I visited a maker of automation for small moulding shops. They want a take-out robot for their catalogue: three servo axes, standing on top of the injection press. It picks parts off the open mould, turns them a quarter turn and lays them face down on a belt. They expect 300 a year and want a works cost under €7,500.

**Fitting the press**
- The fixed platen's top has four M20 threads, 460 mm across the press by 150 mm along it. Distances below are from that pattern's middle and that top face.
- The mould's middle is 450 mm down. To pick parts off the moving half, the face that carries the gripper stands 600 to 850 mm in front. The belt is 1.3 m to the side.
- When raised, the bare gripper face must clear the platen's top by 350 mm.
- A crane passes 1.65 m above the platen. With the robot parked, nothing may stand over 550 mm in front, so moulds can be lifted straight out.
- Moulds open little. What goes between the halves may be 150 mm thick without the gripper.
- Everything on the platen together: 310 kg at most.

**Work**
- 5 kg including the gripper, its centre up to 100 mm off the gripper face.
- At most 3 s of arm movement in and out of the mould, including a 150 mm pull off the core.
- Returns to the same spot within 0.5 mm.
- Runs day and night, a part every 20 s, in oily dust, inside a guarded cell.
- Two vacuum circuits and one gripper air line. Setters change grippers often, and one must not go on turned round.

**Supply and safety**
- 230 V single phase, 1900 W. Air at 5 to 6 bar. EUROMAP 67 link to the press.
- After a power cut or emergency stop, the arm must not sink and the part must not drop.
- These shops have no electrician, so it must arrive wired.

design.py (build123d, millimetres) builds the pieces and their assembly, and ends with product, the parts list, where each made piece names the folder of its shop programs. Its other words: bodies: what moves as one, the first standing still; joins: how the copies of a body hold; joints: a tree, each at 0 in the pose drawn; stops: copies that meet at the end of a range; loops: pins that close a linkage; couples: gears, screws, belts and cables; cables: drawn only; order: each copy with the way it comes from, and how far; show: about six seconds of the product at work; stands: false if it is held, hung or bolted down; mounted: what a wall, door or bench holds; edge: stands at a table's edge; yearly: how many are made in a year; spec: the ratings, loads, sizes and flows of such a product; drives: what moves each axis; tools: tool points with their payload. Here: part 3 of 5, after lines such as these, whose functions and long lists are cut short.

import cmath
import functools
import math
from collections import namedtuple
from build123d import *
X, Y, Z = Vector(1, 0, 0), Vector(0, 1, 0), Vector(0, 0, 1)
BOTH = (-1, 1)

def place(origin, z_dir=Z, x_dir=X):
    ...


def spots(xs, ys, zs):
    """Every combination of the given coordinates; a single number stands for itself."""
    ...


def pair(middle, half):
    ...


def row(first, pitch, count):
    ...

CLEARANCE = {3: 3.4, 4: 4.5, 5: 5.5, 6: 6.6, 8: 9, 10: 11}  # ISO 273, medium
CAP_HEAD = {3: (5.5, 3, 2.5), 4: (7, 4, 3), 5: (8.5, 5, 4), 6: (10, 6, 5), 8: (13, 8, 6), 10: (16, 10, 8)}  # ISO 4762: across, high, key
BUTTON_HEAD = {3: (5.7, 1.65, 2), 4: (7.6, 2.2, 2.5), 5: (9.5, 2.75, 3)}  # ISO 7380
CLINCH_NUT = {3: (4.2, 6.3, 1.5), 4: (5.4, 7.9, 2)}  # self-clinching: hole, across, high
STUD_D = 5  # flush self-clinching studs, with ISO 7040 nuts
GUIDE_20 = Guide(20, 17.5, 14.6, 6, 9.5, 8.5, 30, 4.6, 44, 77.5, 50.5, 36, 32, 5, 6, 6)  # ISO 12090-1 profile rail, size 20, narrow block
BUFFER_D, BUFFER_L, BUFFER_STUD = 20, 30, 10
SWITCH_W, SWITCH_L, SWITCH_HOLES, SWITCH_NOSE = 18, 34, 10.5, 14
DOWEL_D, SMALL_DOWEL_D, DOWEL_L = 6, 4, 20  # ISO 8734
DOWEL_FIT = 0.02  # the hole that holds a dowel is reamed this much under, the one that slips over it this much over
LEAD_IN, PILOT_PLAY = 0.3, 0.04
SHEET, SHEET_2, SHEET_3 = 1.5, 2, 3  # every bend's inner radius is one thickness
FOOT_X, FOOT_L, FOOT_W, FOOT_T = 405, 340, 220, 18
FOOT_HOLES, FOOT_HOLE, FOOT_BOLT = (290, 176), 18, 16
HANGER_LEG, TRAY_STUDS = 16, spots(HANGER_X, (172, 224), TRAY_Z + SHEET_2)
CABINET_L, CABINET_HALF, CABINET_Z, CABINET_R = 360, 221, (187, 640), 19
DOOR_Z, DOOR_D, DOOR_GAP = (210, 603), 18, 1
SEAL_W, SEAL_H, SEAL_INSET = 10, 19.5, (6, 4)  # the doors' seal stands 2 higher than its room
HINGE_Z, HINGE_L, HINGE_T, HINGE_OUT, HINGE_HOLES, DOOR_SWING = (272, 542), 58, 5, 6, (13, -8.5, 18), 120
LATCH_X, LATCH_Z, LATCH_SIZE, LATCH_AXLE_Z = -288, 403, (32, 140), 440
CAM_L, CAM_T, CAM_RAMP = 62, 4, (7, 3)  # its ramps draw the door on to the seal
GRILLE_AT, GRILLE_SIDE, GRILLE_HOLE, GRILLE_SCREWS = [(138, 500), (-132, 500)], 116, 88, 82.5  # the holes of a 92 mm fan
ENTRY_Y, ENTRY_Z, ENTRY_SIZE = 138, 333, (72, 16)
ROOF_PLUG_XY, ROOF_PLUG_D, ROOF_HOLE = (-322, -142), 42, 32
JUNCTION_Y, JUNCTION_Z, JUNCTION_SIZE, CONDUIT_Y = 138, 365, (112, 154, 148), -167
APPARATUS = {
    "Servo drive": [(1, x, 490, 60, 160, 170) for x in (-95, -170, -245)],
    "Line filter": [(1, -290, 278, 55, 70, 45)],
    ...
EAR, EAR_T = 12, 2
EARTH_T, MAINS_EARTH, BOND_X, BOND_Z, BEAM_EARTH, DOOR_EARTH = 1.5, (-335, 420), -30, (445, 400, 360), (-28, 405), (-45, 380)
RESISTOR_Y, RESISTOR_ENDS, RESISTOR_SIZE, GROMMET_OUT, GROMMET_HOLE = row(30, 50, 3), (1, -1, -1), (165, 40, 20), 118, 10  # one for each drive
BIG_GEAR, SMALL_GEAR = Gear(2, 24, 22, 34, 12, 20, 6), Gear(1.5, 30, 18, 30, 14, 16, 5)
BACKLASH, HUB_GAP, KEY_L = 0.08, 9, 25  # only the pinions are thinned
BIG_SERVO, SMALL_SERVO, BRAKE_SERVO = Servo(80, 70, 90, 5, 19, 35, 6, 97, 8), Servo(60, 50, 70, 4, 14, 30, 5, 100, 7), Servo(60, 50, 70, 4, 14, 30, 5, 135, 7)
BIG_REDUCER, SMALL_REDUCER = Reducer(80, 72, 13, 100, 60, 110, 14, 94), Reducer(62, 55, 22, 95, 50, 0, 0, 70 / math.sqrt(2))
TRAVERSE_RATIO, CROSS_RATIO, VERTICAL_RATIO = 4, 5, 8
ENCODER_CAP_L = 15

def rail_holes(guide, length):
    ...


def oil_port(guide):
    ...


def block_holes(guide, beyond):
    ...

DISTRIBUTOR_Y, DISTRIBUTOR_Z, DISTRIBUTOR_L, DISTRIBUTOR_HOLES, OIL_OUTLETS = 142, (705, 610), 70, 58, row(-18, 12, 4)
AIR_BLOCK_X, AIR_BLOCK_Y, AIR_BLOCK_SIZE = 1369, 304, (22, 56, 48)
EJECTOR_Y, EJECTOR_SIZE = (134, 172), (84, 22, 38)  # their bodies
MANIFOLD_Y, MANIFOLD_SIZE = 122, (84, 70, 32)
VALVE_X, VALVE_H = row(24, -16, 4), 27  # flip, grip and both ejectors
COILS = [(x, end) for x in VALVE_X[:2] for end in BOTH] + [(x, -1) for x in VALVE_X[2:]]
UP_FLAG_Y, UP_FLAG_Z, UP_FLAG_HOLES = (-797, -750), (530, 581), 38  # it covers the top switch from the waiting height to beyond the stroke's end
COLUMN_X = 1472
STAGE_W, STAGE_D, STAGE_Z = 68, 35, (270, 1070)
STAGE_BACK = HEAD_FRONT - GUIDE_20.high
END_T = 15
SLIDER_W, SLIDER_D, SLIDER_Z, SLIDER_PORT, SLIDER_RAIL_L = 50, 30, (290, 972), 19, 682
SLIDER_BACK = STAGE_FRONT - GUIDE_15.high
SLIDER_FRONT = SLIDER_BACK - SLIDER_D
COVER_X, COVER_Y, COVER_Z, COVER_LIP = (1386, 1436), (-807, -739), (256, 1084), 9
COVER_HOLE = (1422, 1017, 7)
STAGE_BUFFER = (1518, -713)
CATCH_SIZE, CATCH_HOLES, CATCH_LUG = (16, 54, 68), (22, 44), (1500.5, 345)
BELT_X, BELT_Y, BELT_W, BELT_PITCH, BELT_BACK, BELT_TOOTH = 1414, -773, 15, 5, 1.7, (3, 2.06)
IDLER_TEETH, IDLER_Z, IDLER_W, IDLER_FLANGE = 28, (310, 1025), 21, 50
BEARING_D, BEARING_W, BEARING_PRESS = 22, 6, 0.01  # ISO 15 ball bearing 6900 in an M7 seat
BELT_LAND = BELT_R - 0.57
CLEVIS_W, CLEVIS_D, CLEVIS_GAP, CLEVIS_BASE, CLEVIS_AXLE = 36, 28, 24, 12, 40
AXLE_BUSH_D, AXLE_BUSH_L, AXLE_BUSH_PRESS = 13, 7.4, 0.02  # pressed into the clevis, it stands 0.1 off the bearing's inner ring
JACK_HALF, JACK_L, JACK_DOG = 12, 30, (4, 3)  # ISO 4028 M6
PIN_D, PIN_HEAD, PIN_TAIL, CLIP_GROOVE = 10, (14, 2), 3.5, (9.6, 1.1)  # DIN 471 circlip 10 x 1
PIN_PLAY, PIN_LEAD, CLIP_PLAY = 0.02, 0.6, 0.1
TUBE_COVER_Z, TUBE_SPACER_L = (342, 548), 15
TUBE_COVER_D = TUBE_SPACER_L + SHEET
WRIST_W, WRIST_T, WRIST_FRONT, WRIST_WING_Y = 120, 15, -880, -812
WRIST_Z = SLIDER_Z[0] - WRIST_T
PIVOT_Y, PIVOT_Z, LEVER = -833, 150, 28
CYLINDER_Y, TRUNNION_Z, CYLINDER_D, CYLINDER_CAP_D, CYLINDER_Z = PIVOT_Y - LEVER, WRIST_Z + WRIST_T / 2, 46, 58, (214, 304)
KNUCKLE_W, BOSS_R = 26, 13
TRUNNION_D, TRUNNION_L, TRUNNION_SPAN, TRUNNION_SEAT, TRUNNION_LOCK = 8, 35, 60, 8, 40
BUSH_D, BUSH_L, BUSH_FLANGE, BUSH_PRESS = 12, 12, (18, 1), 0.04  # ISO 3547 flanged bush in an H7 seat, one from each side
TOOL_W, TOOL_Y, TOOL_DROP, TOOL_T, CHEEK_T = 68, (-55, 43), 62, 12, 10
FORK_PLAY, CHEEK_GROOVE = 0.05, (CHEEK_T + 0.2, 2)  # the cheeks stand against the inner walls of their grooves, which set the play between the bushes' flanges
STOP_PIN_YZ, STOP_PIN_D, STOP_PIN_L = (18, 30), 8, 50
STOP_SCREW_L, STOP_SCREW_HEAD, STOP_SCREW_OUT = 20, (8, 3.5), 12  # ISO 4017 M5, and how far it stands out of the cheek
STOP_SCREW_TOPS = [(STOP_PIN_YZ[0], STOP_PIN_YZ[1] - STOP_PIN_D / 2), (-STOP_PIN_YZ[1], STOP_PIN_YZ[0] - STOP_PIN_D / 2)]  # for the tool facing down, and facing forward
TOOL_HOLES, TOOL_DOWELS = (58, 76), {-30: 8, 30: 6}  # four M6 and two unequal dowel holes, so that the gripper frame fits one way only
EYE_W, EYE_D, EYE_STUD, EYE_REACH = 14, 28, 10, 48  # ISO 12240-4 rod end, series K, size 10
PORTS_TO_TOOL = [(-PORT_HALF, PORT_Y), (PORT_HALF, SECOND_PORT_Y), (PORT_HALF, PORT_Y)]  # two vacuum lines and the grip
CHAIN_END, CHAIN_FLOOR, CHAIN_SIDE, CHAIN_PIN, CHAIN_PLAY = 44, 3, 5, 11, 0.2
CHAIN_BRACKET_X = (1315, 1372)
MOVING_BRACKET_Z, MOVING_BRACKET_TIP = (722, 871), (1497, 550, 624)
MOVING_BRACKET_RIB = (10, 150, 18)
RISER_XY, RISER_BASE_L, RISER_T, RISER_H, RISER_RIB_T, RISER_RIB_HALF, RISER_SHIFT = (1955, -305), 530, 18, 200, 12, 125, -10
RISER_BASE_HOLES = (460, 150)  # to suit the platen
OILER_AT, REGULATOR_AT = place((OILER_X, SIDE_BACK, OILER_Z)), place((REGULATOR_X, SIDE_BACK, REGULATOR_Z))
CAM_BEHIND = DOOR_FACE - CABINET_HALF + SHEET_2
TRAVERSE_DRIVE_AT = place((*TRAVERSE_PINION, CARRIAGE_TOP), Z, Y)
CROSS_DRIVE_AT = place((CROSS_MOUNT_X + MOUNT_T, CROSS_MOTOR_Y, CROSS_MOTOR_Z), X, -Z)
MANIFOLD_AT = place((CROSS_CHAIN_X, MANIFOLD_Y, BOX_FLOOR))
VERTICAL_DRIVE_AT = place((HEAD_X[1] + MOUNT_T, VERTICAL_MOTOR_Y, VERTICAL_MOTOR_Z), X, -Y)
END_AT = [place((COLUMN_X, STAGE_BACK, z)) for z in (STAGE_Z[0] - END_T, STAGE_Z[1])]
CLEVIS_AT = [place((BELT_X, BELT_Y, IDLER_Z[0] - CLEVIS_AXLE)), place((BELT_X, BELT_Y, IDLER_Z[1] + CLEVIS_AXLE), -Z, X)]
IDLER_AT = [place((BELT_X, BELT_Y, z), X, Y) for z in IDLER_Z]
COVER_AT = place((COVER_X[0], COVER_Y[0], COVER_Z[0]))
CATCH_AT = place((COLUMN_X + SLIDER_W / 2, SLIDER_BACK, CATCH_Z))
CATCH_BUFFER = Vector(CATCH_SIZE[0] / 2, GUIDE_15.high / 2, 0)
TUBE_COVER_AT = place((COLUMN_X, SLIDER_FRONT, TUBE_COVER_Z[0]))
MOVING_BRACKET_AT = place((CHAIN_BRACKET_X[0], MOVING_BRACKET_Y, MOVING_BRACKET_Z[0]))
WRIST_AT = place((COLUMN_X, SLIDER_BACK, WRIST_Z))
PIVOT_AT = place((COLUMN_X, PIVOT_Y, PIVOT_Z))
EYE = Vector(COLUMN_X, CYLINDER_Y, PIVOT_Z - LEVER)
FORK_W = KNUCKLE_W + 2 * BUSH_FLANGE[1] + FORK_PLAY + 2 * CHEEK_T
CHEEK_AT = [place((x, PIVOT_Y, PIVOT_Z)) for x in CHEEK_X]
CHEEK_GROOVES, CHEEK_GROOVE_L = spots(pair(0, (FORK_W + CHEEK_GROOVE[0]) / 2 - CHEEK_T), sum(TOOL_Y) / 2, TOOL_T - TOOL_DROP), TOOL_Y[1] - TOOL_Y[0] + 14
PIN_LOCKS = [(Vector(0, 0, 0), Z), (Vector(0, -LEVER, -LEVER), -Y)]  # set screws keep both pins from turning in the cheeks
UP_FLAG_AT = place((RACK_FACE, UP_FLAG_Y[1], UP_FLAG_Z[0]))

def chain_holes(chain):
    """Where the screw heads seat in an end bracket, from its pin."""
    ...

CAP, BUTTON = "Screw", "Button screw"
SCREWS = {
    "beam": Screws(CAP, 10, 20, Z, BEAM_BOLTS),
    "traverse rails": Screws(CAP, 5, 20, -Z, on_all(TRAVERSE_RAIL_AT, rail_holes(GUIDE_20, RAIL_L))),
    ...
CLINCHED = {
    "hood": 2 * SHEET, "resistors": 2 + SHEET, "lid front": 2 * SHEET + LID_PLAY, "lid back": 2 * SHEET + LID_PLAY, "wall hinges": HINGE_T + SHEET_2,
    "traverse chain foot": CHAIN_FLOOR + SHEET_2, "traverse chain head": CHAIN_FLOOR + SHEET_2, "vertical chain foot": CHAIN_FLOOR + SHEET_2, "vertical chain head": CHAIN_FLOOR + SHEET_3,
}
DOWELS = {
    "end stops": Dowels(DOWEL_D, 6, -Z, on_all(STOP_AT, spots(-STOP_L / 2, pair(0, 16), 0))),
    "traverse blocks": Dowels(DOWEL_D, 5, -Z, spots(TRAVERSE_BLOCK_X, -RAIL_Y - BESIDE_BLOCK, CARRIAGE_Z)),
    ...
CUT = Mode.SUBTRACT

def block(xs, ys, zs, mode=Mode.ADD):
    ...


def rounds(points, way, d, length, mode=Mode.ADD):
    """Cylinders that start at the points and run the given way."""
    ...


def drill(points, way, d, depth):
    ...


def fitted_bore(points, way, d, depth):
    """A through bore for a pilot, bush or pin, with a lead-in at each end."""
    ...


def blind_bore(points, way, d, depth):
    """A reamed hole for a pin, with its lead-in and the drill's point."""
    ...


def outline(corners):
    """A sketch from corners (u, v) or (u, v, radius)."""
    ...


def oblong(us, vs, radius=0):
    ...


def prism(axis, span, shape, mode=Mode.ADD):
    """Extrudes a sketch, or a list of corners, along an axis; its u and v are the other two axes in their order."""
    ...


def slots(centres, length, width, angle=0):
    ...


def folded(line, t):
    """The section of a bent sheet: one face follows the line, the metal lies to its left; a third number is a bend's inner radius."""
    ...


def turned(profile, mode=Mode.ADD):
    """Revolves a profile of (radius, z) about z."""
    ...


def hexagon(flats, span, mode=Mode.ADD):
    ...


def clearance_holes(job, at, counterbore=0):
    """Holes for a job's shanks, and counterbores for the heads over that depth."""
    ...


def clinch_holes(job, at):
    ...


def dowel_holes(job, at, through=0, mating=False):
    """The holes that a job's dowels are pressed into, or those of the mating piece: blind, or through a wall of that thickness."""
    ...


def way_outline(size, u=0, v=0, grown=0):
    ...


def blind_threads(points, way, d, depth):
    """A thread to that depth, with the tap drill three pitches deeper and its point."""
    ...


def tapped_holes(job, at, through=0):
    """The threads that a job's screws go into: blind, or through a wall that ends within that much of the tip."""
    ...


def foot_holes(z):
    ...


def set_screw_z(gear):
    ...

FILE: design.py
def make_catch():
    t, width, high = CATCH_SIZE
    nose = width - SLIDER_D
    with BuildPart() as catch:
        prism("x", (0, t), [(-SLIDER_D, 0, 2), (nose, 0, 2), (nose, 20, 6), (-12, high, 6), (-SLIDER_D, high, 2)])
        clearance_holes("catch", CATCH_AT, t)
        blind_threads([CATCH_BUFFER], Z, 6, BUFFER_STUD + 2)
    return catch.part


def make_up_flag():
    """Steel: it stands out in front of the rack, and tells the top switch that the arm is up."""
    with BuildPart() as flag:
        prism("x", (0, SHEET_3), oblong((UP_FLAG_Y[0] - UP_FLAG_Y[1], 0), (0, UP_FLAG_Z[1] - UP_FLAG_Z[0]), 2))
        clearance_holes("up flag", UP_FLAG_AT)
    return flag.part


def make_end_plate():
    at, side = END_AT[0], STAGE_W / 2
    left, right, ear = COVER_X[0] + SHEET - COLUMN_X, COVER_X[1] - COLUMN_X, STAGE_BUFFER[0] + 11 - COLUMN_X
    front, lip, back = COVER_Y[0] + SHEET - STAGE_BACK, COVER_Y[1] - 2 - STAGE_BACK, STAGE_BUFFER[1] + 11 - STAGE_BACK
    with BuildPart() as plate:
        prism("z", (0, END_T), [(left, front, 3), (right, front, 3), (right, -STAGE_D, 6), (side, -STAGE_D, 2), (ear, 0, 10), (ear, back, 8), (side, back, 8), (side - 16, 0, 8),
                                (-side - 16, 0, 6), (left + 16, lip, 6), (left, lip, 3)])
        drill([Vector(STAGE_BUFFER[0] - COLUMN_X, STAGE_BUFFER[1] - STAGE_BACK, 0)], Z, 6, END_T)
        drill(spots(pair(BELT_X - COLUMN_X, JACK_HALF), BELT_Y - STAGE_BACK, 0), Z, 6, END_T)
        for job in ("bottom plate", "bottom clevis"):
            clearance_holes(job, at)
        for job in ("cover side", "cover front"):
            tapped_holes(job, at)
    return plate.part

def make_clevis():
    with BuildPart() as clevis:
        side = [(CLEVIS_W / 2, 0, 1), (CLEVIS_W / 2, CLEVIS_AXLE + 12, 1), (CLEVIS_GAP / 2, CLEVIS_AXLE + 12, 1), (CLEVIS_GAP / 2, CLEVIS_BASE, 5.5)]
        prism("y", pair(0, CLEVIS_D / 2), side + [(-u, v, r) for u, v, r in side[::-1]])
        fitted_bore([Vector(-CLEVIS_W / 2, 0, CLEVIS_AXLE)], X, AXLE_BUSH_D, CLEVIS_W)
        blind_bore(spots(pair(0, JACK_HALF), 0, 0), Z, JACK_DOG[0], JACK_DOG[1] + 2)
        tapped_holes("bottom clevis", CLEVIS_AT[0], 4)
    return clevis.part


def headed_pin(grip):
    """A pin with a head and a circlip groove; z runs from the underside of the head."""
    r, head, (groove_d, groove_w) = (PIN_D - PIN_PLAY) / 2, PIN_HEAD[0] / 2, CLIP_GROOVE
    near, tip = grip + CLIP_PLAY, grip + PIN_TAIL
    with BuildPart() as pin:
        turned([(0, -PIN_HEAD[1]), (head - 0.4, -PIN_HEAD[1]), (head, -PIN_HEAD[1] + 0.4), (head, 0), (r, 0), (r, near), (groove_d / 2, near),
                (groove_d / 2, near + groove_w), (r, near + groove_w), (r, tip - PIN_LEAD), (r - PIN_LEAD, tip), (0, tip)])
    return pin.part


def make_idler_axle():
    return headed_pin(CLEVIS_W)


def make_belt_cover():
    width, depth = COVER_X[1] - COVER_X[0], COVER_Y[1] - COVER_Y[0]
    with BuildPart() as cover:
        prism("z", (0, COVER_Z[1] - COVER_Z[0]), folded([(COVER_LIP, depth), (0, depth), (0, 0), (width, 0)], SHEET))
        drill([Vector(COVER_HOLE[0] - COVER_X[0], 0, COVER_HOLE[1] - COVER_Z[0])], Y, COVER_HOLE[2], SHEET)
        clearance_holes("cover side", COVER_AT)
        clearance_holes("cover front", COVER_AT)
    return cover.part


def make_tube_cover():
    half = SLIDER_W / 2 - 1.5
    with BuildPart() as cover:
        prism("z", (0, TUBE_COVER_Z[1] - TUBE_COVER_Z[0]), folded([(-half, 0), (-half, -TUBE_COVER_D), (half, -TUBE_COVER_D), (half, 0)], SHEET))
        clearance_holes("tube cover", TUBE_COVER_AT)
    return cover.part


def make_moving_bracket():
    t, (x0, x1), (z0, z1) = SHEET_3, CHAIN_BRACKET_X, MOVING_BRACKET_Z
    width, high, (tip, tip_low, tip_top) = x1 - x0, z1 - z0, [v - o for v, o in zip(MOVING_BRACKET_TIP, (x0, z0, z0))]
    with BuildPart() as bracket:
        prism("y", (-t, 0), [(2 * t, high), (2 * t, 0), (tip - 14, tip_low, 4), (tip, tip_low, 4), (tip, tip_top, 6), (width, 26, 6), (width, high, 3)])
        prism("z", (t, high), folded([(0, 36), (0, -t), (20, -t)], t))
        prism("x", (0, t), [(36, high - 30), (22, high), (36, high)], CUT)
        (start, end, deep), slope = MOVING_BRACKET_RIB, Vector(tip - 14 - 2 * t, 0, tip_low).normalized()
        across = Plane(origin=X * 2 * t + slope * start, x_dir=slope.cross(Y), z_dir=-slope)
        extrude(across * outline(folded([(-2 * t, deep), (-2 * t, -t), (2 * t, -t)], t)), amount=end - start, dir=slope)
        prism("y", (-t, 0), slots([(width / 2 + 2, z) for z in (16, 52, 112, 135)], 36, 5, 14), CUT)
        ties = [Vector(59 + 23 * k, -t, v - 22.5 * k) for k in range(5) for v in (-6, -34)]
        drill(ties, Y, 9, t)
        clearance_holes("moving bracket", MOVING_BRACKET_AT)
        clinch_holes("vertical chain head", MOVING_BRACKET_AT)
    return bracket.part


# ---- Wrist
def make_wrist_plate():
    half, neck, fork = WRIST_W / 2, SLIDER_W / 2, TRUNNION_SPAN / 2 + 0.2
    wing, front, throat = WRIST_WING_Y - SLIDER_BACK, WRIST_FRONT - SLIDER_BACK, PIVOT_Y + 4 - SLIDER_BACK
    side = [(neck, 0, 2), (neck, wing, 6), (half, wing, 4), (half, front + 12, 6), (half - 12, front, 6), (fork, front, 2), (fork, throat, 12)]
    with BuildPart() as plate:
        prism("z", (0, WRIST_T), side + [(-u, v, r) for u, v, r in side[::-1]])
        fitted_bore([Vector(-half, CYLINDER_Y - SLIDER_BACK, WRIST_T / 2)], X, TRUNNION_D, WRIST_W)
        drill(spots(pair(0, TRUNNION_LOCK), CYLINDER_Y - SLIDER_BACK, WRIST_T / 2), -Y, 5, CYLINDER_Y - WRIST_FRONT)  # set screws on the trunnion pins
        drill([Vector(x, y - SLIDER_BACK, 0) for x, y in PORTS_TO_TOOL], Z, 6, WRIST_T)
        clearance_holes("wrist", WRIST_AT)
        clearance_holes("knuckle", WRIST_AT, WRIST_T)
        for job in ("knuckle", "wrist"):
            dowel_holes(job, WRIST_AT, WRIST_T)
    return plate.part


def make_wrist_knuckle():
    back, front, top = SLIDER_BACK - PIVOT_Y, SLIDER_FRONT - PIVOT_Y, WRIST_Z - PIVOT_Z
    with BuildPart() as knuckle:
        prism("x", pair(0, KNUCKLE_W / 2), [(back, top), (front, top), (front, 40, 10), (-BOSS_R, 9, 10), (-BOSS_R, -BOSS_R, 12), (12, -BOSS_R, 12), (back, 24, 20)])
        prism("x", pair(0, KNUCKLE_W / 2), slots([((back + front) / 2, 68)], 50, 14, 90), CUT)
        fitted_bore([Vector(-KNUCKLE_W / 2, 0, 0)], X, BUSH_D, KNUCKLE_W)
        fitted_bore([Vector(-KNUCKLE_W / 2, *STOP_PIN_YZ)], X, STOP_PIN_D - DOWEL_FIT, KNUCKLE_W)
        tapped_holes("knuckle", PIVOT_AT)
        dowel_holes("knuckle", PIVOT_AT, mating=True)
    return knuckle.part


def make_tool_cheek():
    (front, back), low, span = TOOL_Y, TOOL_T - TOOL_DROP - CHEEK_GROOVE[1], pair(0, CHEEK_T / 2)
    edges = [Vector(0, y, z - STOP_SCREW_OUT) for y, z in STOP_SCREW_TOPS]
    top, step = [p.Z for p in edges]
    nose = -LEVER - top
    with BuildPart() as cheek:
        prism("x", span, [(front + 4, low), (back, low), (back, top, 10), (-10, top, 10), (-20, step, 6), (nose, step, 5), (nose, -LEVER - 10, 10)])
        prism("x", span, slots([(29, -12)], 26, 13, 90), CUT)
        fitted_bore([centre + X * span[0] for centre, _ in PIN_LOCKS], X, PIN_D, CHEEK_T)
        for centre, way in PIN_LOCKS:
            drill([centre], way, 5, top)
        blind_threads(edges, -Z, 5, 14)
        tapped_holes("cheeks", CHEEK_AT[0])
    return cheek.part


def make_tool_plate():
    low = -TOOL_DROP
    with BuildPart() as plate:
        prism("z", (low, low + TOOL_T), oblong(pair(0, TOOL_W / 2), TOOL_Y, 4))
        prism("z", (low + TOOL_T - CHEEK_GROOVE[1], low + TOOL_T), slots([(p.X, p.Y) for p in CHEEK_GROOVES], CHEEK_GROOVE_L, CHEEK_GROOVE[0], 90), CUT)
        clearance_holes("cheeks", PIVOT_AT, TOOL_T)
        drill(spots(pair(0, TOOL_HOLES[0] / 2), pair(sum(TOOL_Y) / 2, TOOL_HOLES[1] / 2), low), Z, 6, TOOL_T)
        for y, d in TOOL_DOWELS.items():
            fitted_bore([Vector(0, sum(TOOL_Y) / 2 + y, low)], Z, d, TOOL_T)
    return plate.part


def make_wrist_pin():
    return headed_pin(FORK_W)


# ---- Riser
def make_riser_base():
    with BuildPart() as base:
        prism("z", (0, RISER_T), oblong(pair(0, RISER_BASE_L / 2), pair(0, FOOT_W / 2), 5))
        drill(spots(pair(0, RISER_BASE_HOLES[0] / 2), pair(0, RISER_BASE_HOLES[1] / 2), 0), Z, 22, RISER_T)
    return base.part


def make_riser_top():
    with BuildPart() as top:
        prism("z", (0, RISER_T), oblong(pair(0, FOOT_L / 2), pair(0, FOOT_W / 2), 5))
        drill(foot_holes(0), Z, FOOT_BOLT, RISER_T)
    return top.part


def make_riser_web():
    high, low_half, top_half = RISER_H - 2 * RISER_T, RISER_BASE_L / 2 - 12, FOOT_L / 2 - 8
    with BuildPart() as web:
        prism("y", pair(0, RISER_RIB_T / 2), [(-low_half, 0), (low_half, 0), (RISER_SHIFT + top_half, high), (RISER_SHIFT - top_half, high)])
    return web.part


def make_riser_rib():
    with BuildPart() as rib:
        block(pair(0, RISER_RIB_T / 2), (RISER_RIB_T / 2, FOOT_W / 2 - 10), (0, RISER_H - 2 * RISER_T))
    return rib.part


# ---- Standard parts
def at_each(places, piece):
    return [at * piece for at in places]


@functools.cache
def make_screw(head, d, length):
    """ISO 4762 cap screw or ISO 7380 button head screw."""
    across, high, key = (CAP_HEAD if head == CAP else BUTTON_HEAD)[d]
    r, tip = across / 2, 0.12 * d
    crown = [(r, 0.9 * high), (r - 0.1 * high, high)] if head == CAP else [(r, 0.15 * high), (0.85 * r, 0.55 * high), (0.5 * r, high)]
    with BuildPart() as screw:
        turned([(0, -length), (d / 2 - tip, -length), (d / 2, tip - length), (d / 2, 0), (r, 0), *crown, (0, high)])
        hexagon(key, (0.45 * high, high), CUT)
    return screw.part


def screws_of(size):
    """Every screw of one size, such as "Screw M5x20", in its place."""
    for s in SCREWS.values():
        if f"{s.head} M{s.d}x{s.length}" == size:
            yield from (Plane(origin=p, z_dir=-s.way).location * make_screw(s.head, s.d, s.length) for p in s.seats)


def make_set_screw():
    with BuildPart() as screw:
        turned([(0, -6), (1.9, -6), (2.5, -5.4), (2.5, 0), (0, 0)])
        hexagon(2.5, (-2.3, 0), CUT)
    return screw.part


def ring(bore, outside, length):
    with BuildPart() as part:
        turned([(bore / 2, 0), (outside / 2, 0), (outside / 2, length), (bore / 2, length)])
    return part.part


def make_trunnion_pin():
    """ISO 8735 pin, with a thread to draw it by."""
    r, end = TRUNNION_D / 2, TRUNNION_L
    with BuildPart() as pin:
        turned([(0, 0), (r - 0.8, 0), (r, 0.8), (r, end - 0.8), (r - 0.8, end), (2.5, end), (2.5, end - 10), (0, end - 10)])
    return pin.part


def make_dowel(d, length):
    r, lead = d / 2, d / 10
    with BuildPart() as pin:
        turned([(0, 0), (r - lead, 0), (r, lead), (r, length - lead), (r - lead, length), (0, length)])
    return pin.part


def dowels_of(d):
    """Every dowel of one diameter, in its place."""
    places = [Plane(origin=p + s.way * s.proud, z_dir=-s.way).location for s in DOWELS.values() if s.d == d for p in s.seats]
    return at_each(places, make_dowel(d, DOWEL_L))


def make_pivot_bush():
    """Its flange lies on z = 0."""
    (across, t), bore, r = BUSH_FLANGE, (PIN_D + 0.01) / 2, (BUSH_D + BUSH_PRESS) / 2
    with BuildPart() as bush:
        turned([(bore, t - BUSH_L), (r - 0.2, t - BUSH_L), (r, t - BUSH_L + 0.6), (r, 0), (across / 2, 0), (across / 2, t), (bore + LEAD_IN, t), (bore, t - LEAD_IN)])
    return bush.part


def make_stop_screw():
    with BuildPart() as screw:
        hexagon(STOP_SCREW_HEAD[0], (0, STOP_SCREW_HEAD[1]))
        turned([(0, -STOP_SCREW_L), (1.9, -STOP_SCREW_L), (2.5, 0.6 - STOP_SCREW_L), (2.5, 0), (0, 0)])
    return screw.part


def make_jack_screw():
    """Its shoulder bears on z = 0, and its dog point locates the clevis."""
    r, dog = (JACK_DOG[0] - 0.04) / 2, JACK_DOG[1]
    with BuildPart() as screw:
        turned([(0, -dog), (r - 0.2, -dog), (r, 0.2 - dog), (r, 0), (3, 0), (3, JACK_L - dog), (0, JACK_L - dog)])
        hexagon(3, (JACK_L - dog - 3.5, JACK_L - dog), CUT)
    return screw.part


def make_nut(d, flats, high):
    with BuildPart() as nut:
        hexagon(flats, (0, high))
        drill([Vector(0, 0, 0)], Z, d, high)
    return nut.part


def make_clinch_nut(d):
    hole, across, high = CLINCH_NUT[d]
    with BuildPart() as nut:
        turned([(d / 2, -0.9), (hole / 2, -0.9), (hole / 2, 0), (across / 2, 0), (across / 2, high), (d / 2, high)])
    return nut.part


def clinch_nuts(d):
    """Every clinch nut of one thread, in its place."""
    places = [Plane(origin=p + SCREWS[job].way * depth, z_dir=SCREWS[job].way).location for job, depth in CLINCHED.items() if SCREWS[job].d == d for p in SCREWS[job].seats]
    return at_each(places, make_clinch_nut(d))


def make_stud(length):
    r = STUD_D / 2
    with BuildPart() as stud:
        turned([(0, 0), (r, 0), (r, length - 0.6), (r - 0.6, length), (0, length)])
    return stud.part


def make_lock_nut():
    with BuildPart() as nut:
        hexagon(8, (0, 4.7))
        turned([(0, 4.7), (3.75, 4.7), (3.2, 6.2), (0, 6.2)])
        drill([Vector(0, 0, 0)], Z, STUD_D, 6.2)
    return nut.part


def make_circlip():
    with BuildPart() as clip:
        turned([(CLIP_GROOVE[0] / 2, 0), (6.6, 0), (6.6, 1), (CLIP_GROOVE[0] / 2, 1)])
        rounds(spots(6.4, pair(0, 2.1), 0), Z, 3.2, 1)
        drill(spots(6.6, pair(0, 2.1), 0), Z, 1.5, 1)
        block((0, 9), pair(0, 0.5), (0, 1), CUT)
    return clip.part


def make_key(gear):
    """DIN 6885 A; it lies along z, with the shaft's surface at x = 0."""
    with BuildPart() as key:
        prism("x", (-gear.key / 2 - 0.5, gear.key / 2 - 0.5), slots([(0, 0)], KEY_L, gear.key, 90))
    return key.part


def make_buffer():
    with BuildPart() as buffer:
        turned([(0, -BUFFER_STUD), (3, -BUFFER_STUD), (3, 0), (BUFFER_D / 2, 0), (BUFFER_D / 2, BUFFER_L, 3), (0, BUFFER_L)])
    return buffer.part


def make_standoff(d, flats, length):
    """Hexagon spacer with a stud below and a thread above, each two diameters long."""
    with BuildPart() as standoff:
        hexagon(flats, (0, length))
        rounds([Vector(0, 0, 0)], -Z, d, 2 * d)
        drill([Vector(0, 0, length)], -Z, d, 2 * d)
    return standoff.part


def make_cable_tie(width, high):
    """Drawn tight round a flat bundle that runs along z."""
    with BuildPart() as tie:
        prism("z", pair(0, 1.8), slots([(0, 0)], width + 2.4, high + 2.4))
        block(pair(0, 3.2), (high / 2, high / 2 + 4.6), pair(0, 3.1))
        prism("z", pair(0, 3.1), slots([(0, 0)], width, high), CUT)
    return tie.part


def rail_section(guide, play):
    w, n, h = guide.w / 2 + play, guide.waist / 2 + play, guide.h
    half = [(w, -play), (w, h * 0.45), (n, h * 0.58), (n, h * 0.68), (w, h * 0.8), (w, h * 0.95 + play), (w - h * 0.05, h + play)]
    return half + [(-u, v) for u, v in half[::-1]]


def make_rail(guide, length):
    with BuildPart() as rail:
        prism("x", pair(0, length / 2), rail_section(guide, 0))
        drill(rail_holes(guide, length), -Z, guide.hole, guide.h)
        drill(rail_holes(guide, length), Z, guide.head, guide.sink)
    return rail.part


def make_guide_block(guide, piped=False):
    """With a port for the oiler's tube, or a grease nipple."""
    half = guide.block_w / 2
    with BuildPart() as runner:
        block(pair(0, guide.steel_l / 2), pair(0, half), (guide.gap, guide.high))
        chamfer(runner.edges().filter_by(Axis.X).group_by(Axis.Z)[-1], 0.6)
        block(pair(0, guide.block_l / 2), pair(0, half - 0.7), (guide.gap, guide.high - 1.3))
        prism("x", pair(0, guide.block_l / 2), rail_section(guide, 0.1), CUT)
        drill(block_holes(guide, 0), -Z, guide.thread, guide.deep)
        if piped:
            drill([oil_port(guide)], -X, guide.oil, 6)
        else:
            rounds([oil_port(guide)], X, guide.oil + 2, 3)
            rounds([oil_port(guide)], X, guide.oil, guide.oil + 3)
    return runner.part


def make_switch():
    """Square proximity switch: it lies on z = 0 and looks along +x."""
    half = SWITCH_W / 2
    with BuildPart() as switch:
        prism("x", (SWITCH_NOSE - SWITCH_L, SWITCH_NOSE), oblong(pair(0, half), (0, SWITCH_W - 1), 1))
        drill(spots(0, pair(0, SWITCH_HOLES / 2), 0), Z, 3.4, SWITCH_W)
    return switch.part


# ---- Servo motors and planetary reducers
def square(side, corner):
    h, c = side / 2, side / 2 - corner
    return [(h, -c), (h, c), (c, h), (-c, h), (-h, c), (-h, -c), (-c, -h), (c, -h)]


def magnet_span(servo):
    return 14, servo.length - ENCODER_CAP_L - (48 if servo is BRAKE_SERVO else 13)


def corner_grooves(servo, span):
    """Room for the flange screws and their key."""
    near = servo.circle / math.sqrt(8) - servo.screw - 0.5
    for sx in BOTH:
        for sy in BOTH:
            prism("z", span, oblong(sorted((sx * near, sx * servo.frame)), sorted((sy * near, sy * servo.frame)), servo.screw), CUT)


def make_motor_case(servo):
    half, end, r = servo.circle / math.sqrt(8), servo.length - ENCODER_CAP_L, servo.frame / 2
    corners = spots(pair(0, half), pair(0, half), 0)
    with BuildPart() as case:
        prism("z", (0, end), square(servo.frame, 3))
        corner_grooves(servo, (servo.flange_t, end))
        rounds([Vector(0, 0, 0)], -Z, servo.pilot - PILOT_PLAY, 3)
        drill(corners, Z, CLEARANCE[servo.screw], servo.flange_t)
        block(pair(0, 9), (r, r + 10), (end - 36, end - 16))  # power socket
        turned([(0, -3), (servo.shaft / 2 + 0.03, -3), (servo.shaft / 2 + 0.03, 8), (r - 7, 8), (r - 7, end - 7), (5.03, end - 7), (5.03, end), (0, end)], CUT)
    return case.part


def make_motor_stator(servo):
    (z0, z1), r = magnet_span(servo), servo.frame / 2
    with BuildPart() as stator:
        turned([(r / 2 + 0.5, z0), (r / 2 + 4, z0), (r / 2 + 4, z0 - 5), (r - 7, z0 - 5), (r - 7, z1 + 5), (r / 2 + 4, z1 + 5), (r / 2 + 4, z1), (r / 2 + 0.5, z1)])
    return stator.part


def make_motor_rotor(servo):
    (z0, z1), r, shaft, end = magnet_span(servo), servo.frame / 4, servo.shaft / 2, servo.length - ENCODER_CAP_L
    with BuildPart() as rotor:
        turned([(0, -servo.reach), (shaft - 0.5, -servo.reach), (shaft, 0.5 - servo.reach), (shaft, 8.05), (shaft + 3, 8.05), (shaft + 3, z0), (r, z0), (r, z1), (8, z1),
                (8, end - 7.05), (5, end - 7.05), (5, end + 4), (16, end + 4), (16, end + 5), (0, end + 5)])  # the encoder's disc is its last step
        block((0, shaft + servo.key / 2 - 0.5), pair(0, servo.key / 2), (2 - servo.reach, -8))  # key
    return rotor.part


def make_motor_brake():
    start = magnet_span(BRAKE_SERVO)[1] + 8
    with BuildPart() as brake:
        turned([(8.5, start), (BRAKE_SERVO.frame / 2 - 7, start), (BRAKE_SERVO.frame / 2 - 7, start + 30), (8.5, start + 30)])
    return brake.part


def make_encoder(servo):
    r = servo.frame / 2
    with BuildPart() as cap:
        prism("z", (0, ENCODER_CAP_L), square(servo.frame, 8))
        chamfer(cap.edges().group_by(Axis.Z)[-1], 2)
        corner_grooves(servo, (0, ENCODER_CAP_L))
        drill([Vector(0, 0, 0)], Z, 40, 8)
        block(pair(0, 7), (r, r + 8), (1, 12))  # encoder socket
    return cap.part


def reducer_holes(reducer, servo):
    """The tapped holes of a reducer: start, way, thread, depth."""
    half = servo.circle / math.sqrt(8)
    holes = [(p, -Z, servo.screw, 11) for p in spots(pair(0, half), pair(0, half), reducer.length)]
    return holes + [(p, Z, 5, 10) for p in spots(pair(0, reducer.holes / 2), pair(0, reducer.holes / 2), 0) if not reducer.flange]


def make_reducer_case(reducer, servo, gear):
    seal, hub, top = gear.bore / 2 + 2.03, servo.shaft / 2 + 6.03, reducer.length
    with BuildPart() as case:
        prism("z", (0, reducer.body), oblong(*[pair(0, reducer.side / 2)] * 2, 5))
        rounds([Vector(0, 0, reducer.body)], Z, reducer.side - 8, reducer.neck)
        prism("z", (reducer.body + reducer.neck, top), square(reducer.side, 4))
        rounds([Vector(0, 0, 0)], -Z, reducer.pilot, 5)
        if reducer.flange:
            prism("z", (0, reducer.flange_t), oblong(*[pair(0, reducer.flange / 2)] * 2, 6))
            clearance_holes("traverse reducer", TRAVERSE_DRIVE_AT, 7)
        turned([(0, -5), (seal, -5), (seal, 18), (reducer.side / 2 - 8, 18), (reducer.side / 2 - 8, 44), (6.03, 44), (6.03, top - 40), (hub, top - 40), (hub, top - 3),
                (servo.pilot / 2, top - 3), (servo.pilot / 2, top), (0, top)], CUT)
        for start, way, d, depth in reducer_holes(reducer, servo):
            drill([start], way, d, depth)
    return case.part


def shaft_end(gear):
    return -HUB_GAP - gear.hub_l - gear.width


def key_place(gear):
    return Pos(gear.bore / 2, 0, (shaft_end(gear) - HUB_GAP) / 2)


def make_reducer_output(reducer, gear):
    r, carrier = gear.bore / 2 - 0.005, reducer.side / 2 - 8.5
    with BuildPart() as output:
        turned([(0, shaft_end(gear)), (r - 0.5, shaft_end(gear)), (r, shaft_end(gear) + 0.5), (r, -HUB_GAP), (r + 2, -HUB_GAP), (r + 2, 18.05), (carrier, 18.05), (carrier, 43.95), (6.5, 43.95), (6.5, 28), (0, 28)])
        add(key_place(gear) * make_key(gear), mode=CUT)
    return output.part


def make_reducer_input(reducer, servo):
    r, top = servo.shaft / 2, reducer.length
    with BuildPart() as sun:
        turned([(0, 29), (6, 29), (6, top - 39.95), (r + 6, top - 39.95), (r + 6, top - 3.05), (r, top - 3.05), (r, top - servo.reach - 1), (0, top - servo.reach - 1)])
        block((0, r + servo.key / 2 - 0.3), pair(0, servo.key / 2), (top - servo.reach - 1, top), CUT)
    return sun.part


# ---- Cable chains: inner and outer links in turn; a link runs along x from its first pin
def link_plates(chain, pins, span):
    with BuildSketch() as plate:
        with Locations(*[(x, 0) for x in pins]):
            Circle(chain.h / 2 - 0.5)
        with Locations((sum(span) / 2, 0)):
            Rectangle(span[1] - span[0], chain.h - 4)
    return plate.sketch


def crossbars(chain):
    for s in BOTH:
        block(pair(chain.pitch / 2, chain.pitch / 9), pair(0, chain.w / 2 - 1), (s * (chain.h / 2 - 3), s * (chain.h / 2 - 0.5)))


def make_inner_link(chain):
    half, pins = chain.w / 2, (0, chain.pitch)
    inside, lap = half - CHAIN_SIDE, half - (CHAIN_SIDE + CHAIN_PLAY) / 2
    with BuildPart() as link:
        for s in BOTH:
            prism("y", (s * inside, s * half), link_plates(chain, pins, pins))
            drill(spots(pins, s * lap, 0), s * Y, chain.h + 1, CHAIN_SIDE)
            rounds(spots(pins, s * lap, 0), s * Y, CHAIN_PIN, CHAIN_SIDE / 2 - 0.6)
        crossbars(chain)
    return link.part


def outer_plates(chain, pins, span):
    half = chain.w / 2
    for s in BOTH:
        prism("y", (s * (half - (CHAIN_SIDE - CHAIN_PLAY) / 2), s * half), link_plates(chain, pins, span))
    drill(spots(pins, -half, 0), Y, CHAIN_PIN + CHAIN_PLAY, chain.w)


def make_outer_link(chain):
    with BuildPart() as link:
        outer_plates(chain, (0, chain.pitch), (0, chain.pitch))
        crossbars(chain)
    return link.part


def make_chain_end(chain):
    with BuildPart() as end:
        outer_plates(chain, (0,), (-CHAIN_END, 0))
        block((-CHAIN_END, -chain.h / 2 - 2), pair(0, chain.w / 2), (-chain.h / 2, CHAIN_FLOOR - chain.h / 2))
        drill(chain_holes(chain), -Z, CLEARANCE[4], CHAIN_FLOOR)
    return end.part


# ---- Doubling belt and idlers; their axis is z
def belt_teeth():
    """Where each tooth stands on the belt's land, turned so that it points to local -x."""
    span = IDLER_Z[1] - IDLER_Z[0]
    runs = [Location((s * BELT_LAND, v), 90 - 90 * s) for s in BOTH for v in row(0, BELT_PITCH, span // BELT_PITCH + 1)]
    wraps = [Location((0, v), a) * Pos(BELT_LAND, 0) for v, first in ((span, 0), (0, 180)) for a in row(first, 360 / IDLER_TEETH, IDLER_TEETH // 2)[1:]]
    return runs + wraps


def make_belt():
    span, (w, h) = IDLER_Z[1] - IDLER_Z[0], BELT_TOOTH
    with BuildSketch() as loop:
        with Locations((0, span / 2)):
            SlotCenterToCenter(span, 2 * (BELT_LAND + BELT_BACK), rotation=90)
            SlotCenterToCenter(span, 2 * BELT_LAND, rotation=90, mode=CUT)
        with Locations(*belt_teeth()):
            Polygon((0.4, -w / 2), (0.4, w / 2), (-h + 0.8, w / 2 - 0.2), (-h, 0.6), (-h, -0.6), (-h + 0.8, 0.2 - w / 2), align=None)
    with BuildPart() as belt:
        prism("z", pair(0, BELT_W / 2), loop.sketch)
    return belt.part


def make_idler():
    half, face, flange = IDLER_W / 2, BELT_W / 2 + 1, IDLER_FLANGE / 2
    seat, shoulder = (BEARING_D - BEARING_PRESS) / 2, half - BEARING_W
    with BuildSketch() as grooves:
        with PolarLocations(BELT_LAND, IDLER_TEETH):
            RectangleRounded(2 * BELT_TOOTH[1] + 0.3, BELT_TOOTH[0] + 0.2, 1)
    with BuildPart() as idler:
        side = [(BELT_LAND - 0.02, face), (flange, face + 0.5), (flange, face + 1.5), (15, face + 1.5), (15, half), (seat + LEAD_IN, half), (seat, half - LEAD_IN), (seat, shoulder), (9.5, shoulder)]
        turned(side + [(r, -z) for r, z in side[::-1]])
        prism("z", pair(0, face), grooves.sketch, CUT)
    return idler.part


# ---- Flip cylinder
BORE, STROKE, ROD_D, ROD_THREAD, EYE_SHANK, PISTON_T, ROD_COVER_T = 40, 60, 16, 18, 33, 12, 10
EYE_DROP = TRUNNION_Z - PIVOT_Z + LEVER


def make_cylinder_barrel():
    low, top, r, cap = CYLINDER_Z[0] - TRUNNION_Z, CYLINDER_Z[1] - TRUNNION_Z, CYLINDER_D / 2, CYLINDER_CAP_D / 2
    floor = low + ROD_COVER_T
    roof = floor + PISTON_T + STROKE
    with BuildPart() as barrel:
        turned([(0, low), (r - 3, low), (r, low + 3), (r, roof), (cap, roof), (cap, top - 1), (cap - 1, top), (0, top)])
        for s in BOTH:
            rounds([Vector(s * TRUNNION_SPAN / 2, 0, 0)], -s * X, 15, TRUNNION_SEAT + 1)
            drill([Vector(s * TRUNNION_SPAN / 2, 0, 0)], -s * X, TRUNNION_D + 0.04, TRUNNION_SEAT + 0.5)
            block(pair(s * 8, 5), (-2, 12), (top, top + 21))  # flow controls with their pilot checks
        turned([(0, low), (ROD_D / 2 + 0.03, low), (ROD_D / 2 + 0.03, floor), (BORE / 2, floor), (BORE / 2, roof), (0, roof)], CUT)
    return barrel.part


def make_cylinder_rod():
    piston, face = CYLINDER_Z[0] - TRUNNION_Z + ROD_COVER_T + STROKE / 2 - LEVER, EYE_SHANK - EYE_DROP
    with BuildPart() as rod:
        turned([(0, face), (ROD_D / 2, face), (ROD_D / 2, piston), (BORE / 2 - 0.03, piston), (BORE / 2 - 0.03, piston + PISTON_T), (0, piston + PISTON_T)])
        drill([Vector(0, 0, face)], Z, EYE_STUD, ROD_THREAD)
    return rod.part


def make_rod_end():
    """Its lock nut sets the swing in the middle of the cylinder's stroke."""
    with BuildPart() as eye:
        rounds([Vector(-5.25, 0, 0)], X, EYE_D, 10.5)
        rounds([Vector(-EYE_W / 2, 0, 0)], X, 14, EYE_W)
        rounds([Vector(0, 0, 8)], Z, EYE_STUD, EYE_REACH - 8)
        hexagon(16, (EYE_SHANK - 5, EYE_SHANK))
        drill([Vector(-EYE_W / 2, 0, 0)], X, PIN_D + 0.02, EYE_W)
    return eye.part


def make_push_in(elbow):
    """Fitting for 6 mm tube with an M6 stud that points to -z."""
    with BuildPart() as fitting:
        rounds([Vector(0, 0, 0)], -Z, 6, 5)
        hexagon(11, (0, 6))
        rounds([Vector(0, 0, 6)], Z, 10.5, 13)
        drill([Vector(0, 0, -5)], Z, 3, 18)
        if elbow:
            rounds([Vector(0, 0, 13)], X, 10, 14)
        drill([Vector(0, 0, 13)], X if elbow else Z, 6, 14)
    return fitting.part


# ---- Cabinet fittings
def make_hinge_leaf(fixed):
    """The pin stands along z, HINGE_OUT off the wall; the fixed leaf lies toward +y and carries the stop."""
    half, middle, pin = HINGE_L / 2, 10, Vector(HINGE_OUT, 0, 0)
    swing = math.radians(DOOR_SWING)
    stop = lambda s: (HINGE_OUT - math.cos(swing) + s * math.sin(swing), -math.sin(swing) - s * math.cos(swing))
    with BuildPart() as leaf:
        if fixed:
            block((0, HINGE_T), (6, 20), pair(0, half))
            drill(spots(0, HINGE_HOLES[0], pair(0, HINGE_HOLES[2])), X, CLEARANCE[4], HINGE_T)
            prism("z", pair(0, middle - 0.05), [(1, 1), stop(3), stop(9), (5, 13), (1, 13)])
            rounds([pin - Z * (middle - 0.05)], Z, 10, 2 * middle - 0.1)
            rounds([pin - Z * half], Z, 5, HINGE_L)
        else:
            block((0, HINGE_T), (-16, -5.5), pair(0, half))
            for s in BOTH:
                block((2, 5), (-6, 0), (s * middle, s * half))
                rounds([pin + Z * s * middle], s * Z, 10, half - middle)
            drill([pin - Z * half], Z, 5.06, HINGE_L)
            drill(spots(0, HINGE_HOLES[1], pair(0, HINGE_HOLES[2])), X, 4, HINGE_T)
    return leaf.part


def make_latch_body():
    top = LATCH_AXLE_Z - LATCH_Z - LATCH_SIZE[1] / 2
    with BuildPart() as body:
        prism("z", (0, 7), oblong((top, top + LATCH_SIZE[1]), pair(0, LATCH_SIZE[0] / 2), 3))
        rounds([Vector(0, 0, 0)], -Z, 20, CAM_BEHIND - 0.1)
        rounds([Vector(86, 0, 7)], Z, 22, 2)  # release button
        drill([Vector(0, 0, 7)], -Z, 10.06, CAM_BEHIND + 7)
        drill(spots((-24, 95), 0, 0), Z, 4, 5.5)
    return body.part


def make_latch_handle():
    with BuildPart() as handle:
        prism("z", (7.05, 11), oblong((-22, 68), pair(0, 10), 8))
        rounds([Vector(0, 0, -CAM_BEHIND)], Z, 10, CAM_BEHIND + 8)
        prism("z", (-CAM_BEHIND - 1.8, -CAM_BEHIND), square(7, 0.6))
        drill([Vector(0, 0, -CAM_BEHIND - 1.8)], Z, 4, 10)
    return handle.part


def make_latch_cam():
    with BuildPart() as cam:
        prism("z", (0, CAM_T), oblong((-9, CAM_L), pair(0, 9), 4))
        for s in BOTH:
            prism("x", (CAM_L - 14, CAM_L), [(s * 9, 0), (s * 9, CAM_RAMP[1]), (s * (9 - CAM_RAMP[0]), 0)], CUT)
        prism("z", (0, 2), square(7.1, 0.6), CUT)
        drill([Vector(0, 0, 0)], Z, CLEARANCE[4], CAM_T)
    return cam.part


def make_door_seal():
    half_l, half_h = CABINET_L / 2 - SEAL_INSET[0], (DOOR_Z[1] - DOOR_Z[0]) / 2 - SEAL_INSET[1]
    with BuildPart() as seal:
        prism("z", (SHEET, SHEET + SEAL_H), oblong(pair(0, half_l), pair(0, half_h), SEAL_W + 2))
        prism("z", (SHEET, SHEET + SEAL_H), oblong(pair(0, half_l - SEAL_W), pair(0, half_h - SEAL_W), 2), CUT)
    return seal.part


def make_grille():
    half = GRILLE_SIDE / 2
    with BuildPart() as grille:
        prism("z", (0, 9), oblong(pair(0, half), pair(0, half), 4))
        chamfer(grille.edges().group_by(Axis.Z)[-1], 2)
        for gap in (14, 24, 34, 44):
            reach = min(2 * gap - 6, 66)
            prism("z", (0, 9), slots([(0, gap), (0, -gap)], reach, 5), CUT)
            prism("z", (0, 9), slots([(gap, 0), (-gap, 0)], reach, 5, 90), CUT)
        drill(spots(pair(0, GRILLE_SCREWS / 2), pair(0, GRILLE_SCREWS / 2), 0), Z, 4, 7.5)
    return grille.part


def make_fan():
    with BuildPart() as fan:
        prism("z", (0, 27), oblong(pair(0, 46), pair(0, 46), 5))
        drill([Vector(0, 0, 0)], Z, 86, 27)
        rounds([Vector(0, 0, 3)], Z, 36, 24)
        with PolarLocations(30, 7):
            with Locations(Pos(0, 0, 13) * Rot(40, 0, 0)):
                Box(26, 20, 1.2)
        for size in ((88, 4), (4, 88)):
            block(pair(0, size[0] / 2), pair(0, size[1] / 2), (24, 27))
        drill(spots(pair(0, GRILLE_SCREWS / 2), pair(0, GRILLE_SCREWS / 2), 0), Z, 4.5, 27)
    return fan.part


def make_panel_part(head, length, cable=0):
    """A socket, gland or switch for a 22 mm hole: its head on z = 0, its threaded barrel through the wall."""
    with BuildPart() as part:
        turned([(0, -24), (11, -24), (11, 0), (head / 2, 0), (head / 2, 5), (head / 2 - 4, 6), (head / 2 - 4, length * 0.45), (head / 2 - 1, length * 0.5), (head / 2 - 1, length - 2), (head / 2 - 3, length), (0, length)])
        if cable:
            drill([Vector(0, 0, -24)], Z, cable, 24 + length)
    return part.part


def make_panel_nut():
    with BuildPart() as nut:
        hexagon(27, (0, 4))
        drill([Vector(0, 0, 0)], Z, 22, 4)
    return nut.part


def make_roof_plug():
    r, hole = ROOF_PLUG_D / 2, ROOF_HOLE / 2
    with BuildPart() as plug:
        turned([(0, 2.5), (r - 4, 2), (r, 0.6), (r, 0), (hole, 0), (hole, -SHEET), (hole + 1, -SHEET), (hole - 1, -6), (hole - 3, -6), (hole - 3, 0), (0, 0)])
    return plug.part


def make_grommet():
    """Its cone is pushed through the hole from outside."""
    r = GROMMET_HOLE / 2
    with BuildPart() as grommet:
        turned([(r - 1.5, 2), (r + 2, 2), (r + 2, 0), (r, 0), (r, -SHEET), (r + 1, -SHEET), (r - 0.5, -SHEET - 2), (r - 1.5, -SHEET - 2)])
    return grommet.part

def make_edge_guard(way, t):
    """Rubber channel round a cable way in a wall from z = 0 to t."""
    with BuildPart() as guard:
        for span, grown in (((-1.5, 0), 2), ((0, t), 0), ((t, t + 1.5), 1)):
            prism("z", span, way_outline(way, grown=grown))
        prism("z", (-1.5, t + 1.5), way_outline(way, grown=-1.5), CUT)
    return guard.part


def make_cable_entry():
    w, h = ENTRY_SIZE
    with BuildPart() as frame:
        prism("z", (0, 14), oblong(pair(0, w / 2 + 16), pair(0, h / 2 + 8), 5))
        prism("z", (-SHEET_2 - 1, 0), oblong(pair(0, w / 2 - 0.2), pair(0, h / 2 - 0.2), 3))
        prism("z", (-SHEET_2 - 1, 14), slots([(0, 0)], w - 3, 10), CUT)
        drill(spots(pair(0, w / 2 + 9), 0, 0), Z, 4, 8)
    return frame.part


def make_junction_box():
    depth, w, h = JUNCTION_SIZE
    with BuildPart() as box:
        prism("x", (-depth + 4, 0), oblong(pair(0, w / 2 - 3), pair(0, h / 2 - 3), 5))
        prism("x", (-depth, -depth + 16), oblong(pair(0, w / 2), pair(0, h / 2), 7))
        prism("x", (-depth + 2, -8), oblong(pair(0, w / 2 - 5), pair(0, h / 2 - 5), 4), CUT)
        block((-depth + 2, -depth + 26), pair(0, 12), (h / 2 - 3, h / 2 + 6))  # hasp
        rounds([Vector(-depth + 34, 0, h / 2 - 3)], Z, 14, 14)  # its clamp screw
        block((-48, -8), pair(0, 28), pair(0, 15))  # mains terminals
        drill(spots(0, pair(0, 55), pair(0, 55)), -X, 5, 7)
        drill([Vector(-36, -w / 2, 0)], Y, 22, 8)
    return box.part


def make_conduit():
    """From the junction box's side round an elbow into the cabinet's wall."""
    start, end = -JUNCTION_SIZE[1] / 2 + 6, CONDUIT_Y - JUNCTION_Y
    with BuildPart() as conduit:
        with BuildLine():
            FilletPolyline((-36, start, 0), (-36, end, 0), (SHEET_2 + 6, end, 0), radius=26)
        with BuildSketch(Plane(origin=(-36, start, 0), z_dir=-Y)):
            Circle(11)
            Circle(8, mode=CUT)
        sweep()
        for at, way, length in ((Vector(-36, end + 30, 0), Y, 24), (Vector(-36, start - 3, 0), -Y, 20), (Vector(0, end, 0), -X, 7)):
            rounds([at], way, 34, length)
            drill([at], way, 16, length)
    return conduit.part


def make_apparatus(name):
    """A cased unit with two screw ears; its back is y = 0."""
    _, _, _, w, h, d = APPARATUS[name][0]
    with BuildPart() as unit:
        prism("y", (0, d), oblong(pair(0, w / 2), pair(0, h / 2), 2))
        block(pair(0, min(w / 2, 14)), (0, EAR_T), pair(0, h / 2 + EAR))
        drill(spots(0, 0, pair(0, (h + EAR) / 2)), Y, CLEARANCE[4], EAR_T)
        for s in BOTH:  # terminal rows
            block(pair(0, w / 2 - 4), (d, d + 6), (s * (h / 2 - 18), s * (h / 2 - 5)))
        if h > 100:  # cooling slots
            for y in row(8, 8, min(d // 8 - 1, 8)):
                block((w / 2 - 6, w / 2), (y, y + 4), pair(0, h / 2), CUT)
    return unit.part


def make_earth_lug():
    with BuildPart() as lug:
        rounds([Vector(0, 0, 0)], Z, 10, EARTH_T)
        block((0, 9), pair(0, 2.5), (0, EARTH_T))
        rounds([Vector(8, 0, 2.8)], X, 5.6, 10)
        drill([Vector(0, 0, 0)], Z, 5.3, EARTH_T)
    return lug.part


def make_resistor():
    length, w, h = RESISTOR_SIZE
    with BuildPart() as resistor:
        prism("x", pair(0, length / 2), [(-w / 2, 0), (w / 2, 0), (w / 2 - 4, h), (4 - w / 2, h)])
        block(pair(0, length / 2 + EAR), pair(0, 12), (0, 2))
        drill(spots(pair(0, (length + EAR) / 2), 0, 0), Z, CLEARANCE[3], 2)
    return resistor.part


# ---- Oil and air
OILER_SIZE, OILER_TANK_H = (130, 126), 124


def make_oiler_head():
    w, d = OILER_SIZE
    with BuildPart() as head:
        prism("z", (0, 6), oblong(pair(0, w / 2 + 2), (0, d + 4), 8))
        block(pair(0, w / 2 + 20), (0, 3), (0, 44))
        prism("z", (6, 112), oblong((-8, w / 2), (30, d), 8))  # pump motor
        prism("z", (6, 96), oblong((-w / 2 + 4, -12), (8, 66), 4))  # timer
        prism("y", (64.5, 66), oblong((-w / 2 + 12, -20), (24, 84), 3), CUT)  # its window
        rounds([Vector(-38, 96, 6)], Z, 42, 18)  # filler cap
        rounds([Vector(w / 2 - 2, d - 20, 20)], X, 10, 36)
        rounds([Vector(w / 2 + 30, d - 20, -12)], Z, 10, 37)
        rounds([Vector(w / 2 + 30, d - 30, -24)], Y, 50, 26)  # gauge
        drill([Vector(w / 2 + 30, d - 6, -24)], Y, 44, 2)
        clearance_holes("oiler", OILER_AT)
    return head.part


def make_oiler_tank():
    w, d = OILER_SIZE
    with BuildPart() as tank:
        prism("z", (-OILER_TANK_H, 0), oblong(pair(0, w / 2), (3, d + 2), 12))
        prism("z", (3 - OILER_TANK_H, 0), oblong(pair(0, w / 2 - 3), (6, d - 1), 9), CUT)
    return tank.part


def make_regulator():
    with BuildPart() as unit:
        block(pair(0, 38), (0, 3), pair(0, 12))
        prism("z", pair(0, 26), oblong(pair(0, 20), (0, 128), 3))
        rounds([Vector(0, 30, -26)], -Z, 36, 76)  # filter bowl
        rounds([Vector(0, 112, -26)], -Z, 16, 22)  # pressure switch's plug
        rounds([Vector(0, 128, 0)], Y, 24, 3)
        clearance_holes("regulator", REGULATOR_AT)
    return unit.part


def make_distributor():
    with BuildPart() as bar:
        block((0, 16), pair(0, 9), pair(0, DISTRIBUTOR_L / 2))
        rounds(spots(16, 0, OIL_OUTLETS), X, 10, 14)
        drill(spots(0, 0, pair(0, DISTRIBUTOR_HOLES / 2)), X, CLEARANCE[4], 16)
    return bar.part


def make_oil_elbow():
    with BuildPart() as elbow:
        rounds([Vector(0, 0, 0)], -Z, GUIDE_20.oil, 5)
        block(pair(0, 4.5), pair(0, 4.5), (0, 14))
        rounds([Vector(0, 0, 9.5)], X, 8, 20)
    return elbow.part


def make_oil_fitting():
    with BuildPart() as fitting:
        rounds([Vector(0, 0, 0)], -Z, GUIDE_20.oil, 5)
        hexagon(8, (0, 14))
    return fitting.part


def make_air_block():
    w, d, h = AIR_BLOCK_SIZE
    with BuildPart() as body:
        prism("x", pair(0, w / 2), oblong(pair(0, d / 2), (0, h), 3))
        drill(spots(-w / 2, pair(0, 15), h - 13), X, 18, 6)
        drill(spots(0, pair(0, 20), 0), Z, 4, 9)
    return body.part


def make_manifold():
    w, d, h = MANIFOLD_SIZE
    with BuildPart() as manifold:
        block(pair(0, w / 2), pair(0, d / 2), (0, 5))
        block(pair(0, w / 2 - 10), pair(0, d / 2), (0, h))
        for x in VALVE_X:  # each valve with its one or two coils
            prism("z", (h, h + VALVE_H), oblong(pair(x, 7.5), (-d / 2 - 10, d / 2 + (10 if (x, 1) in COILS else -4)), 2))
        clearance_holes("manifold", MANIFOLD_AT)
    return manifold.part


def make_ejector():
    length, w, h = EJECTOR_SIZE
    with BuildPart() as ejector:
        block((0, length - 12), pair(0, w / 2), (0, h))
        block((0, length), pair(0, w / 2), (0, 3))
        drill(spots(length - 6, pair(0, 6), 0), Z, CLEARANCE[3], 3)
    return ejector.part


def make_silencer():
    with BuildPart() as silencer:
        turned([(0, 0), (5, 0), (5, 5), (9.5, 5), (9.5, 48, 3), (0, 48)])
    return silencer.part


# ---- The three drives: place, gear, reducer, motor, and the motor's turn about its axis
Drive = namedtuple("Drive", "at gear reducer servo turn ratio")
DRIVES = {
    "Traverse": Drive(TRAVERSE_DRIVE_AT, BIG_GEAR, BIG_REDUCER, BIG_SERVO, 0, TRAVERSE_RATIO),
    "Cross": Drive(CROSS_DRIVE_AT, SMALL_GEAR, SMALL_REDUCER, SMALL_SERVO, 0, CROSS_RATIO),
    "Vertical": Drive(VERTICAL_DRIVE_AT, SMALL_GEAR, SMALL_REDUCER, BRAKE_SERVO, 180, VERTICAL_RATIO),
}
TRAVERSE, CROSS, VERTICAL = DRIVES.values()


def motor_at(drive):
    return drive.at * Pos(0, 0, drive.reducer.length) * Rot(0, 0, drive.turn)


def encoder_at(drive):
    return motor_at(drive) * Pos(0, 0, drive.servo.length - ENCODER_CAP_L)


def pinion_at(drive):
    return drive.at * Pos(0, 0, shaft_end(drive.gear))


def set_screw_at(drive):
    return pinion_at(drive) * place((0, drive.gear.bore / 2 + 6, set_screw_z(drive.gear)), Y, X)


SOCKETS, OILER_CABLE_D = ("pendant", "press", "guard", "spare"), 7
TRUNNION_LOCK_AT = [place((x, CYLINDER_Y - TRUNNION_D / 2 - 6, TRUNNION_Z), -Y, X) for x in pair(COLUMN_X, TRUNNION_LOCK)]
TRAY_STUD_AT = [place(p, -Z, X) for p in TRAY_STUDS]
WRIST_PIN_AT = [place(p - X * FORK_W / 2, X, Y) for p in (PIVOT_AT.position, EYE)]
AXLE_AT = [at * Pos(0, 0, -CLEVIS_W / 2) for at in IDLER_AT]
BEARING_AT = [at * Pos(0, 0, z) for at in IDLER_AT for z in (-IDLER_W / 2, IDLER_W / 2 - BEARING_W)]
PIN_LOCK_AT = [at * place(centre + way * ((PIN_D - PIN_PLAY) / 2 + 6), way, X) for centre, way in PIN_LOCKS for at in CHEEK_AT]
EYE_SPACER_L = 7
RISER_AT = place((*RISER_XY, 0))
RISER_TOP_X = RISER_XY[0] + RISER_SHIFT


# ---- Names of copies
def one(*pieces):
    return [f"{piece}-1" for piece in pieces]


def nos(piece, *numbers):
    return [f"{piece}-{n}" for n in numbers]


def every(piece, count):
    return nos(piece, *range(1, count + 1))


def size_of(screws):
    return f"{screws.head} M{screws.d}x{screws.length}"


def screws(*jobs):
    """The names of the screws of these jobs."""
    names, used = {}, {}
    for job, s in SCREWS.items():
        first = used.get(size_of(s), 0)
        used[size_of(s)] = first + len(s.seats)
        names[job] = nos(size_of(s), *range(first + 1, first + len(s.seats) + 1))
    return [name for job in jobs for name in names[job]]


def nuts(*jobs):
    """The names of the clinch nuts of these jobs."""
    seats = [(job, SCREWS[job].d) for job in CLINCHED for _ in SCREWS[job].seats]
    return [f"Clinch nut M{d}-{sum(size == d for _, size in seats[:k + 1])}" for k, (job, d) in enumerate(seats) if job in jobs]


def dowels(*jobs):
    """The names of the dowels of these jobs."""
    seats = [(job, s.d) for job, s in DOWELS.items() for _ in s.seats]
    return [f"Dowel {d}x{DOWEL_L}-{sum(size == d for _, size in seats[:k + 1])}" for k, (job, d) in enumerate(seats) if job in jobs]


def jobs(first, last):
    names = list(SCREWS)
    return names[names.index(first):names.index(last) + 1]


# ---- Pieces
WHITE, BLUE, BLACK = "#d0d6e0 paint", "#2f7bc9 paint", "#1b1b1d paint"
S235, DC01, C45, AL, PROFILE = "mild steel S235", "steel DC01", "steel C45", "aluminium 6061-T6", "aluminium 6063-T6"
BLACK_AL, CLEAR_AL = "black anodised", "anodised aluminium"
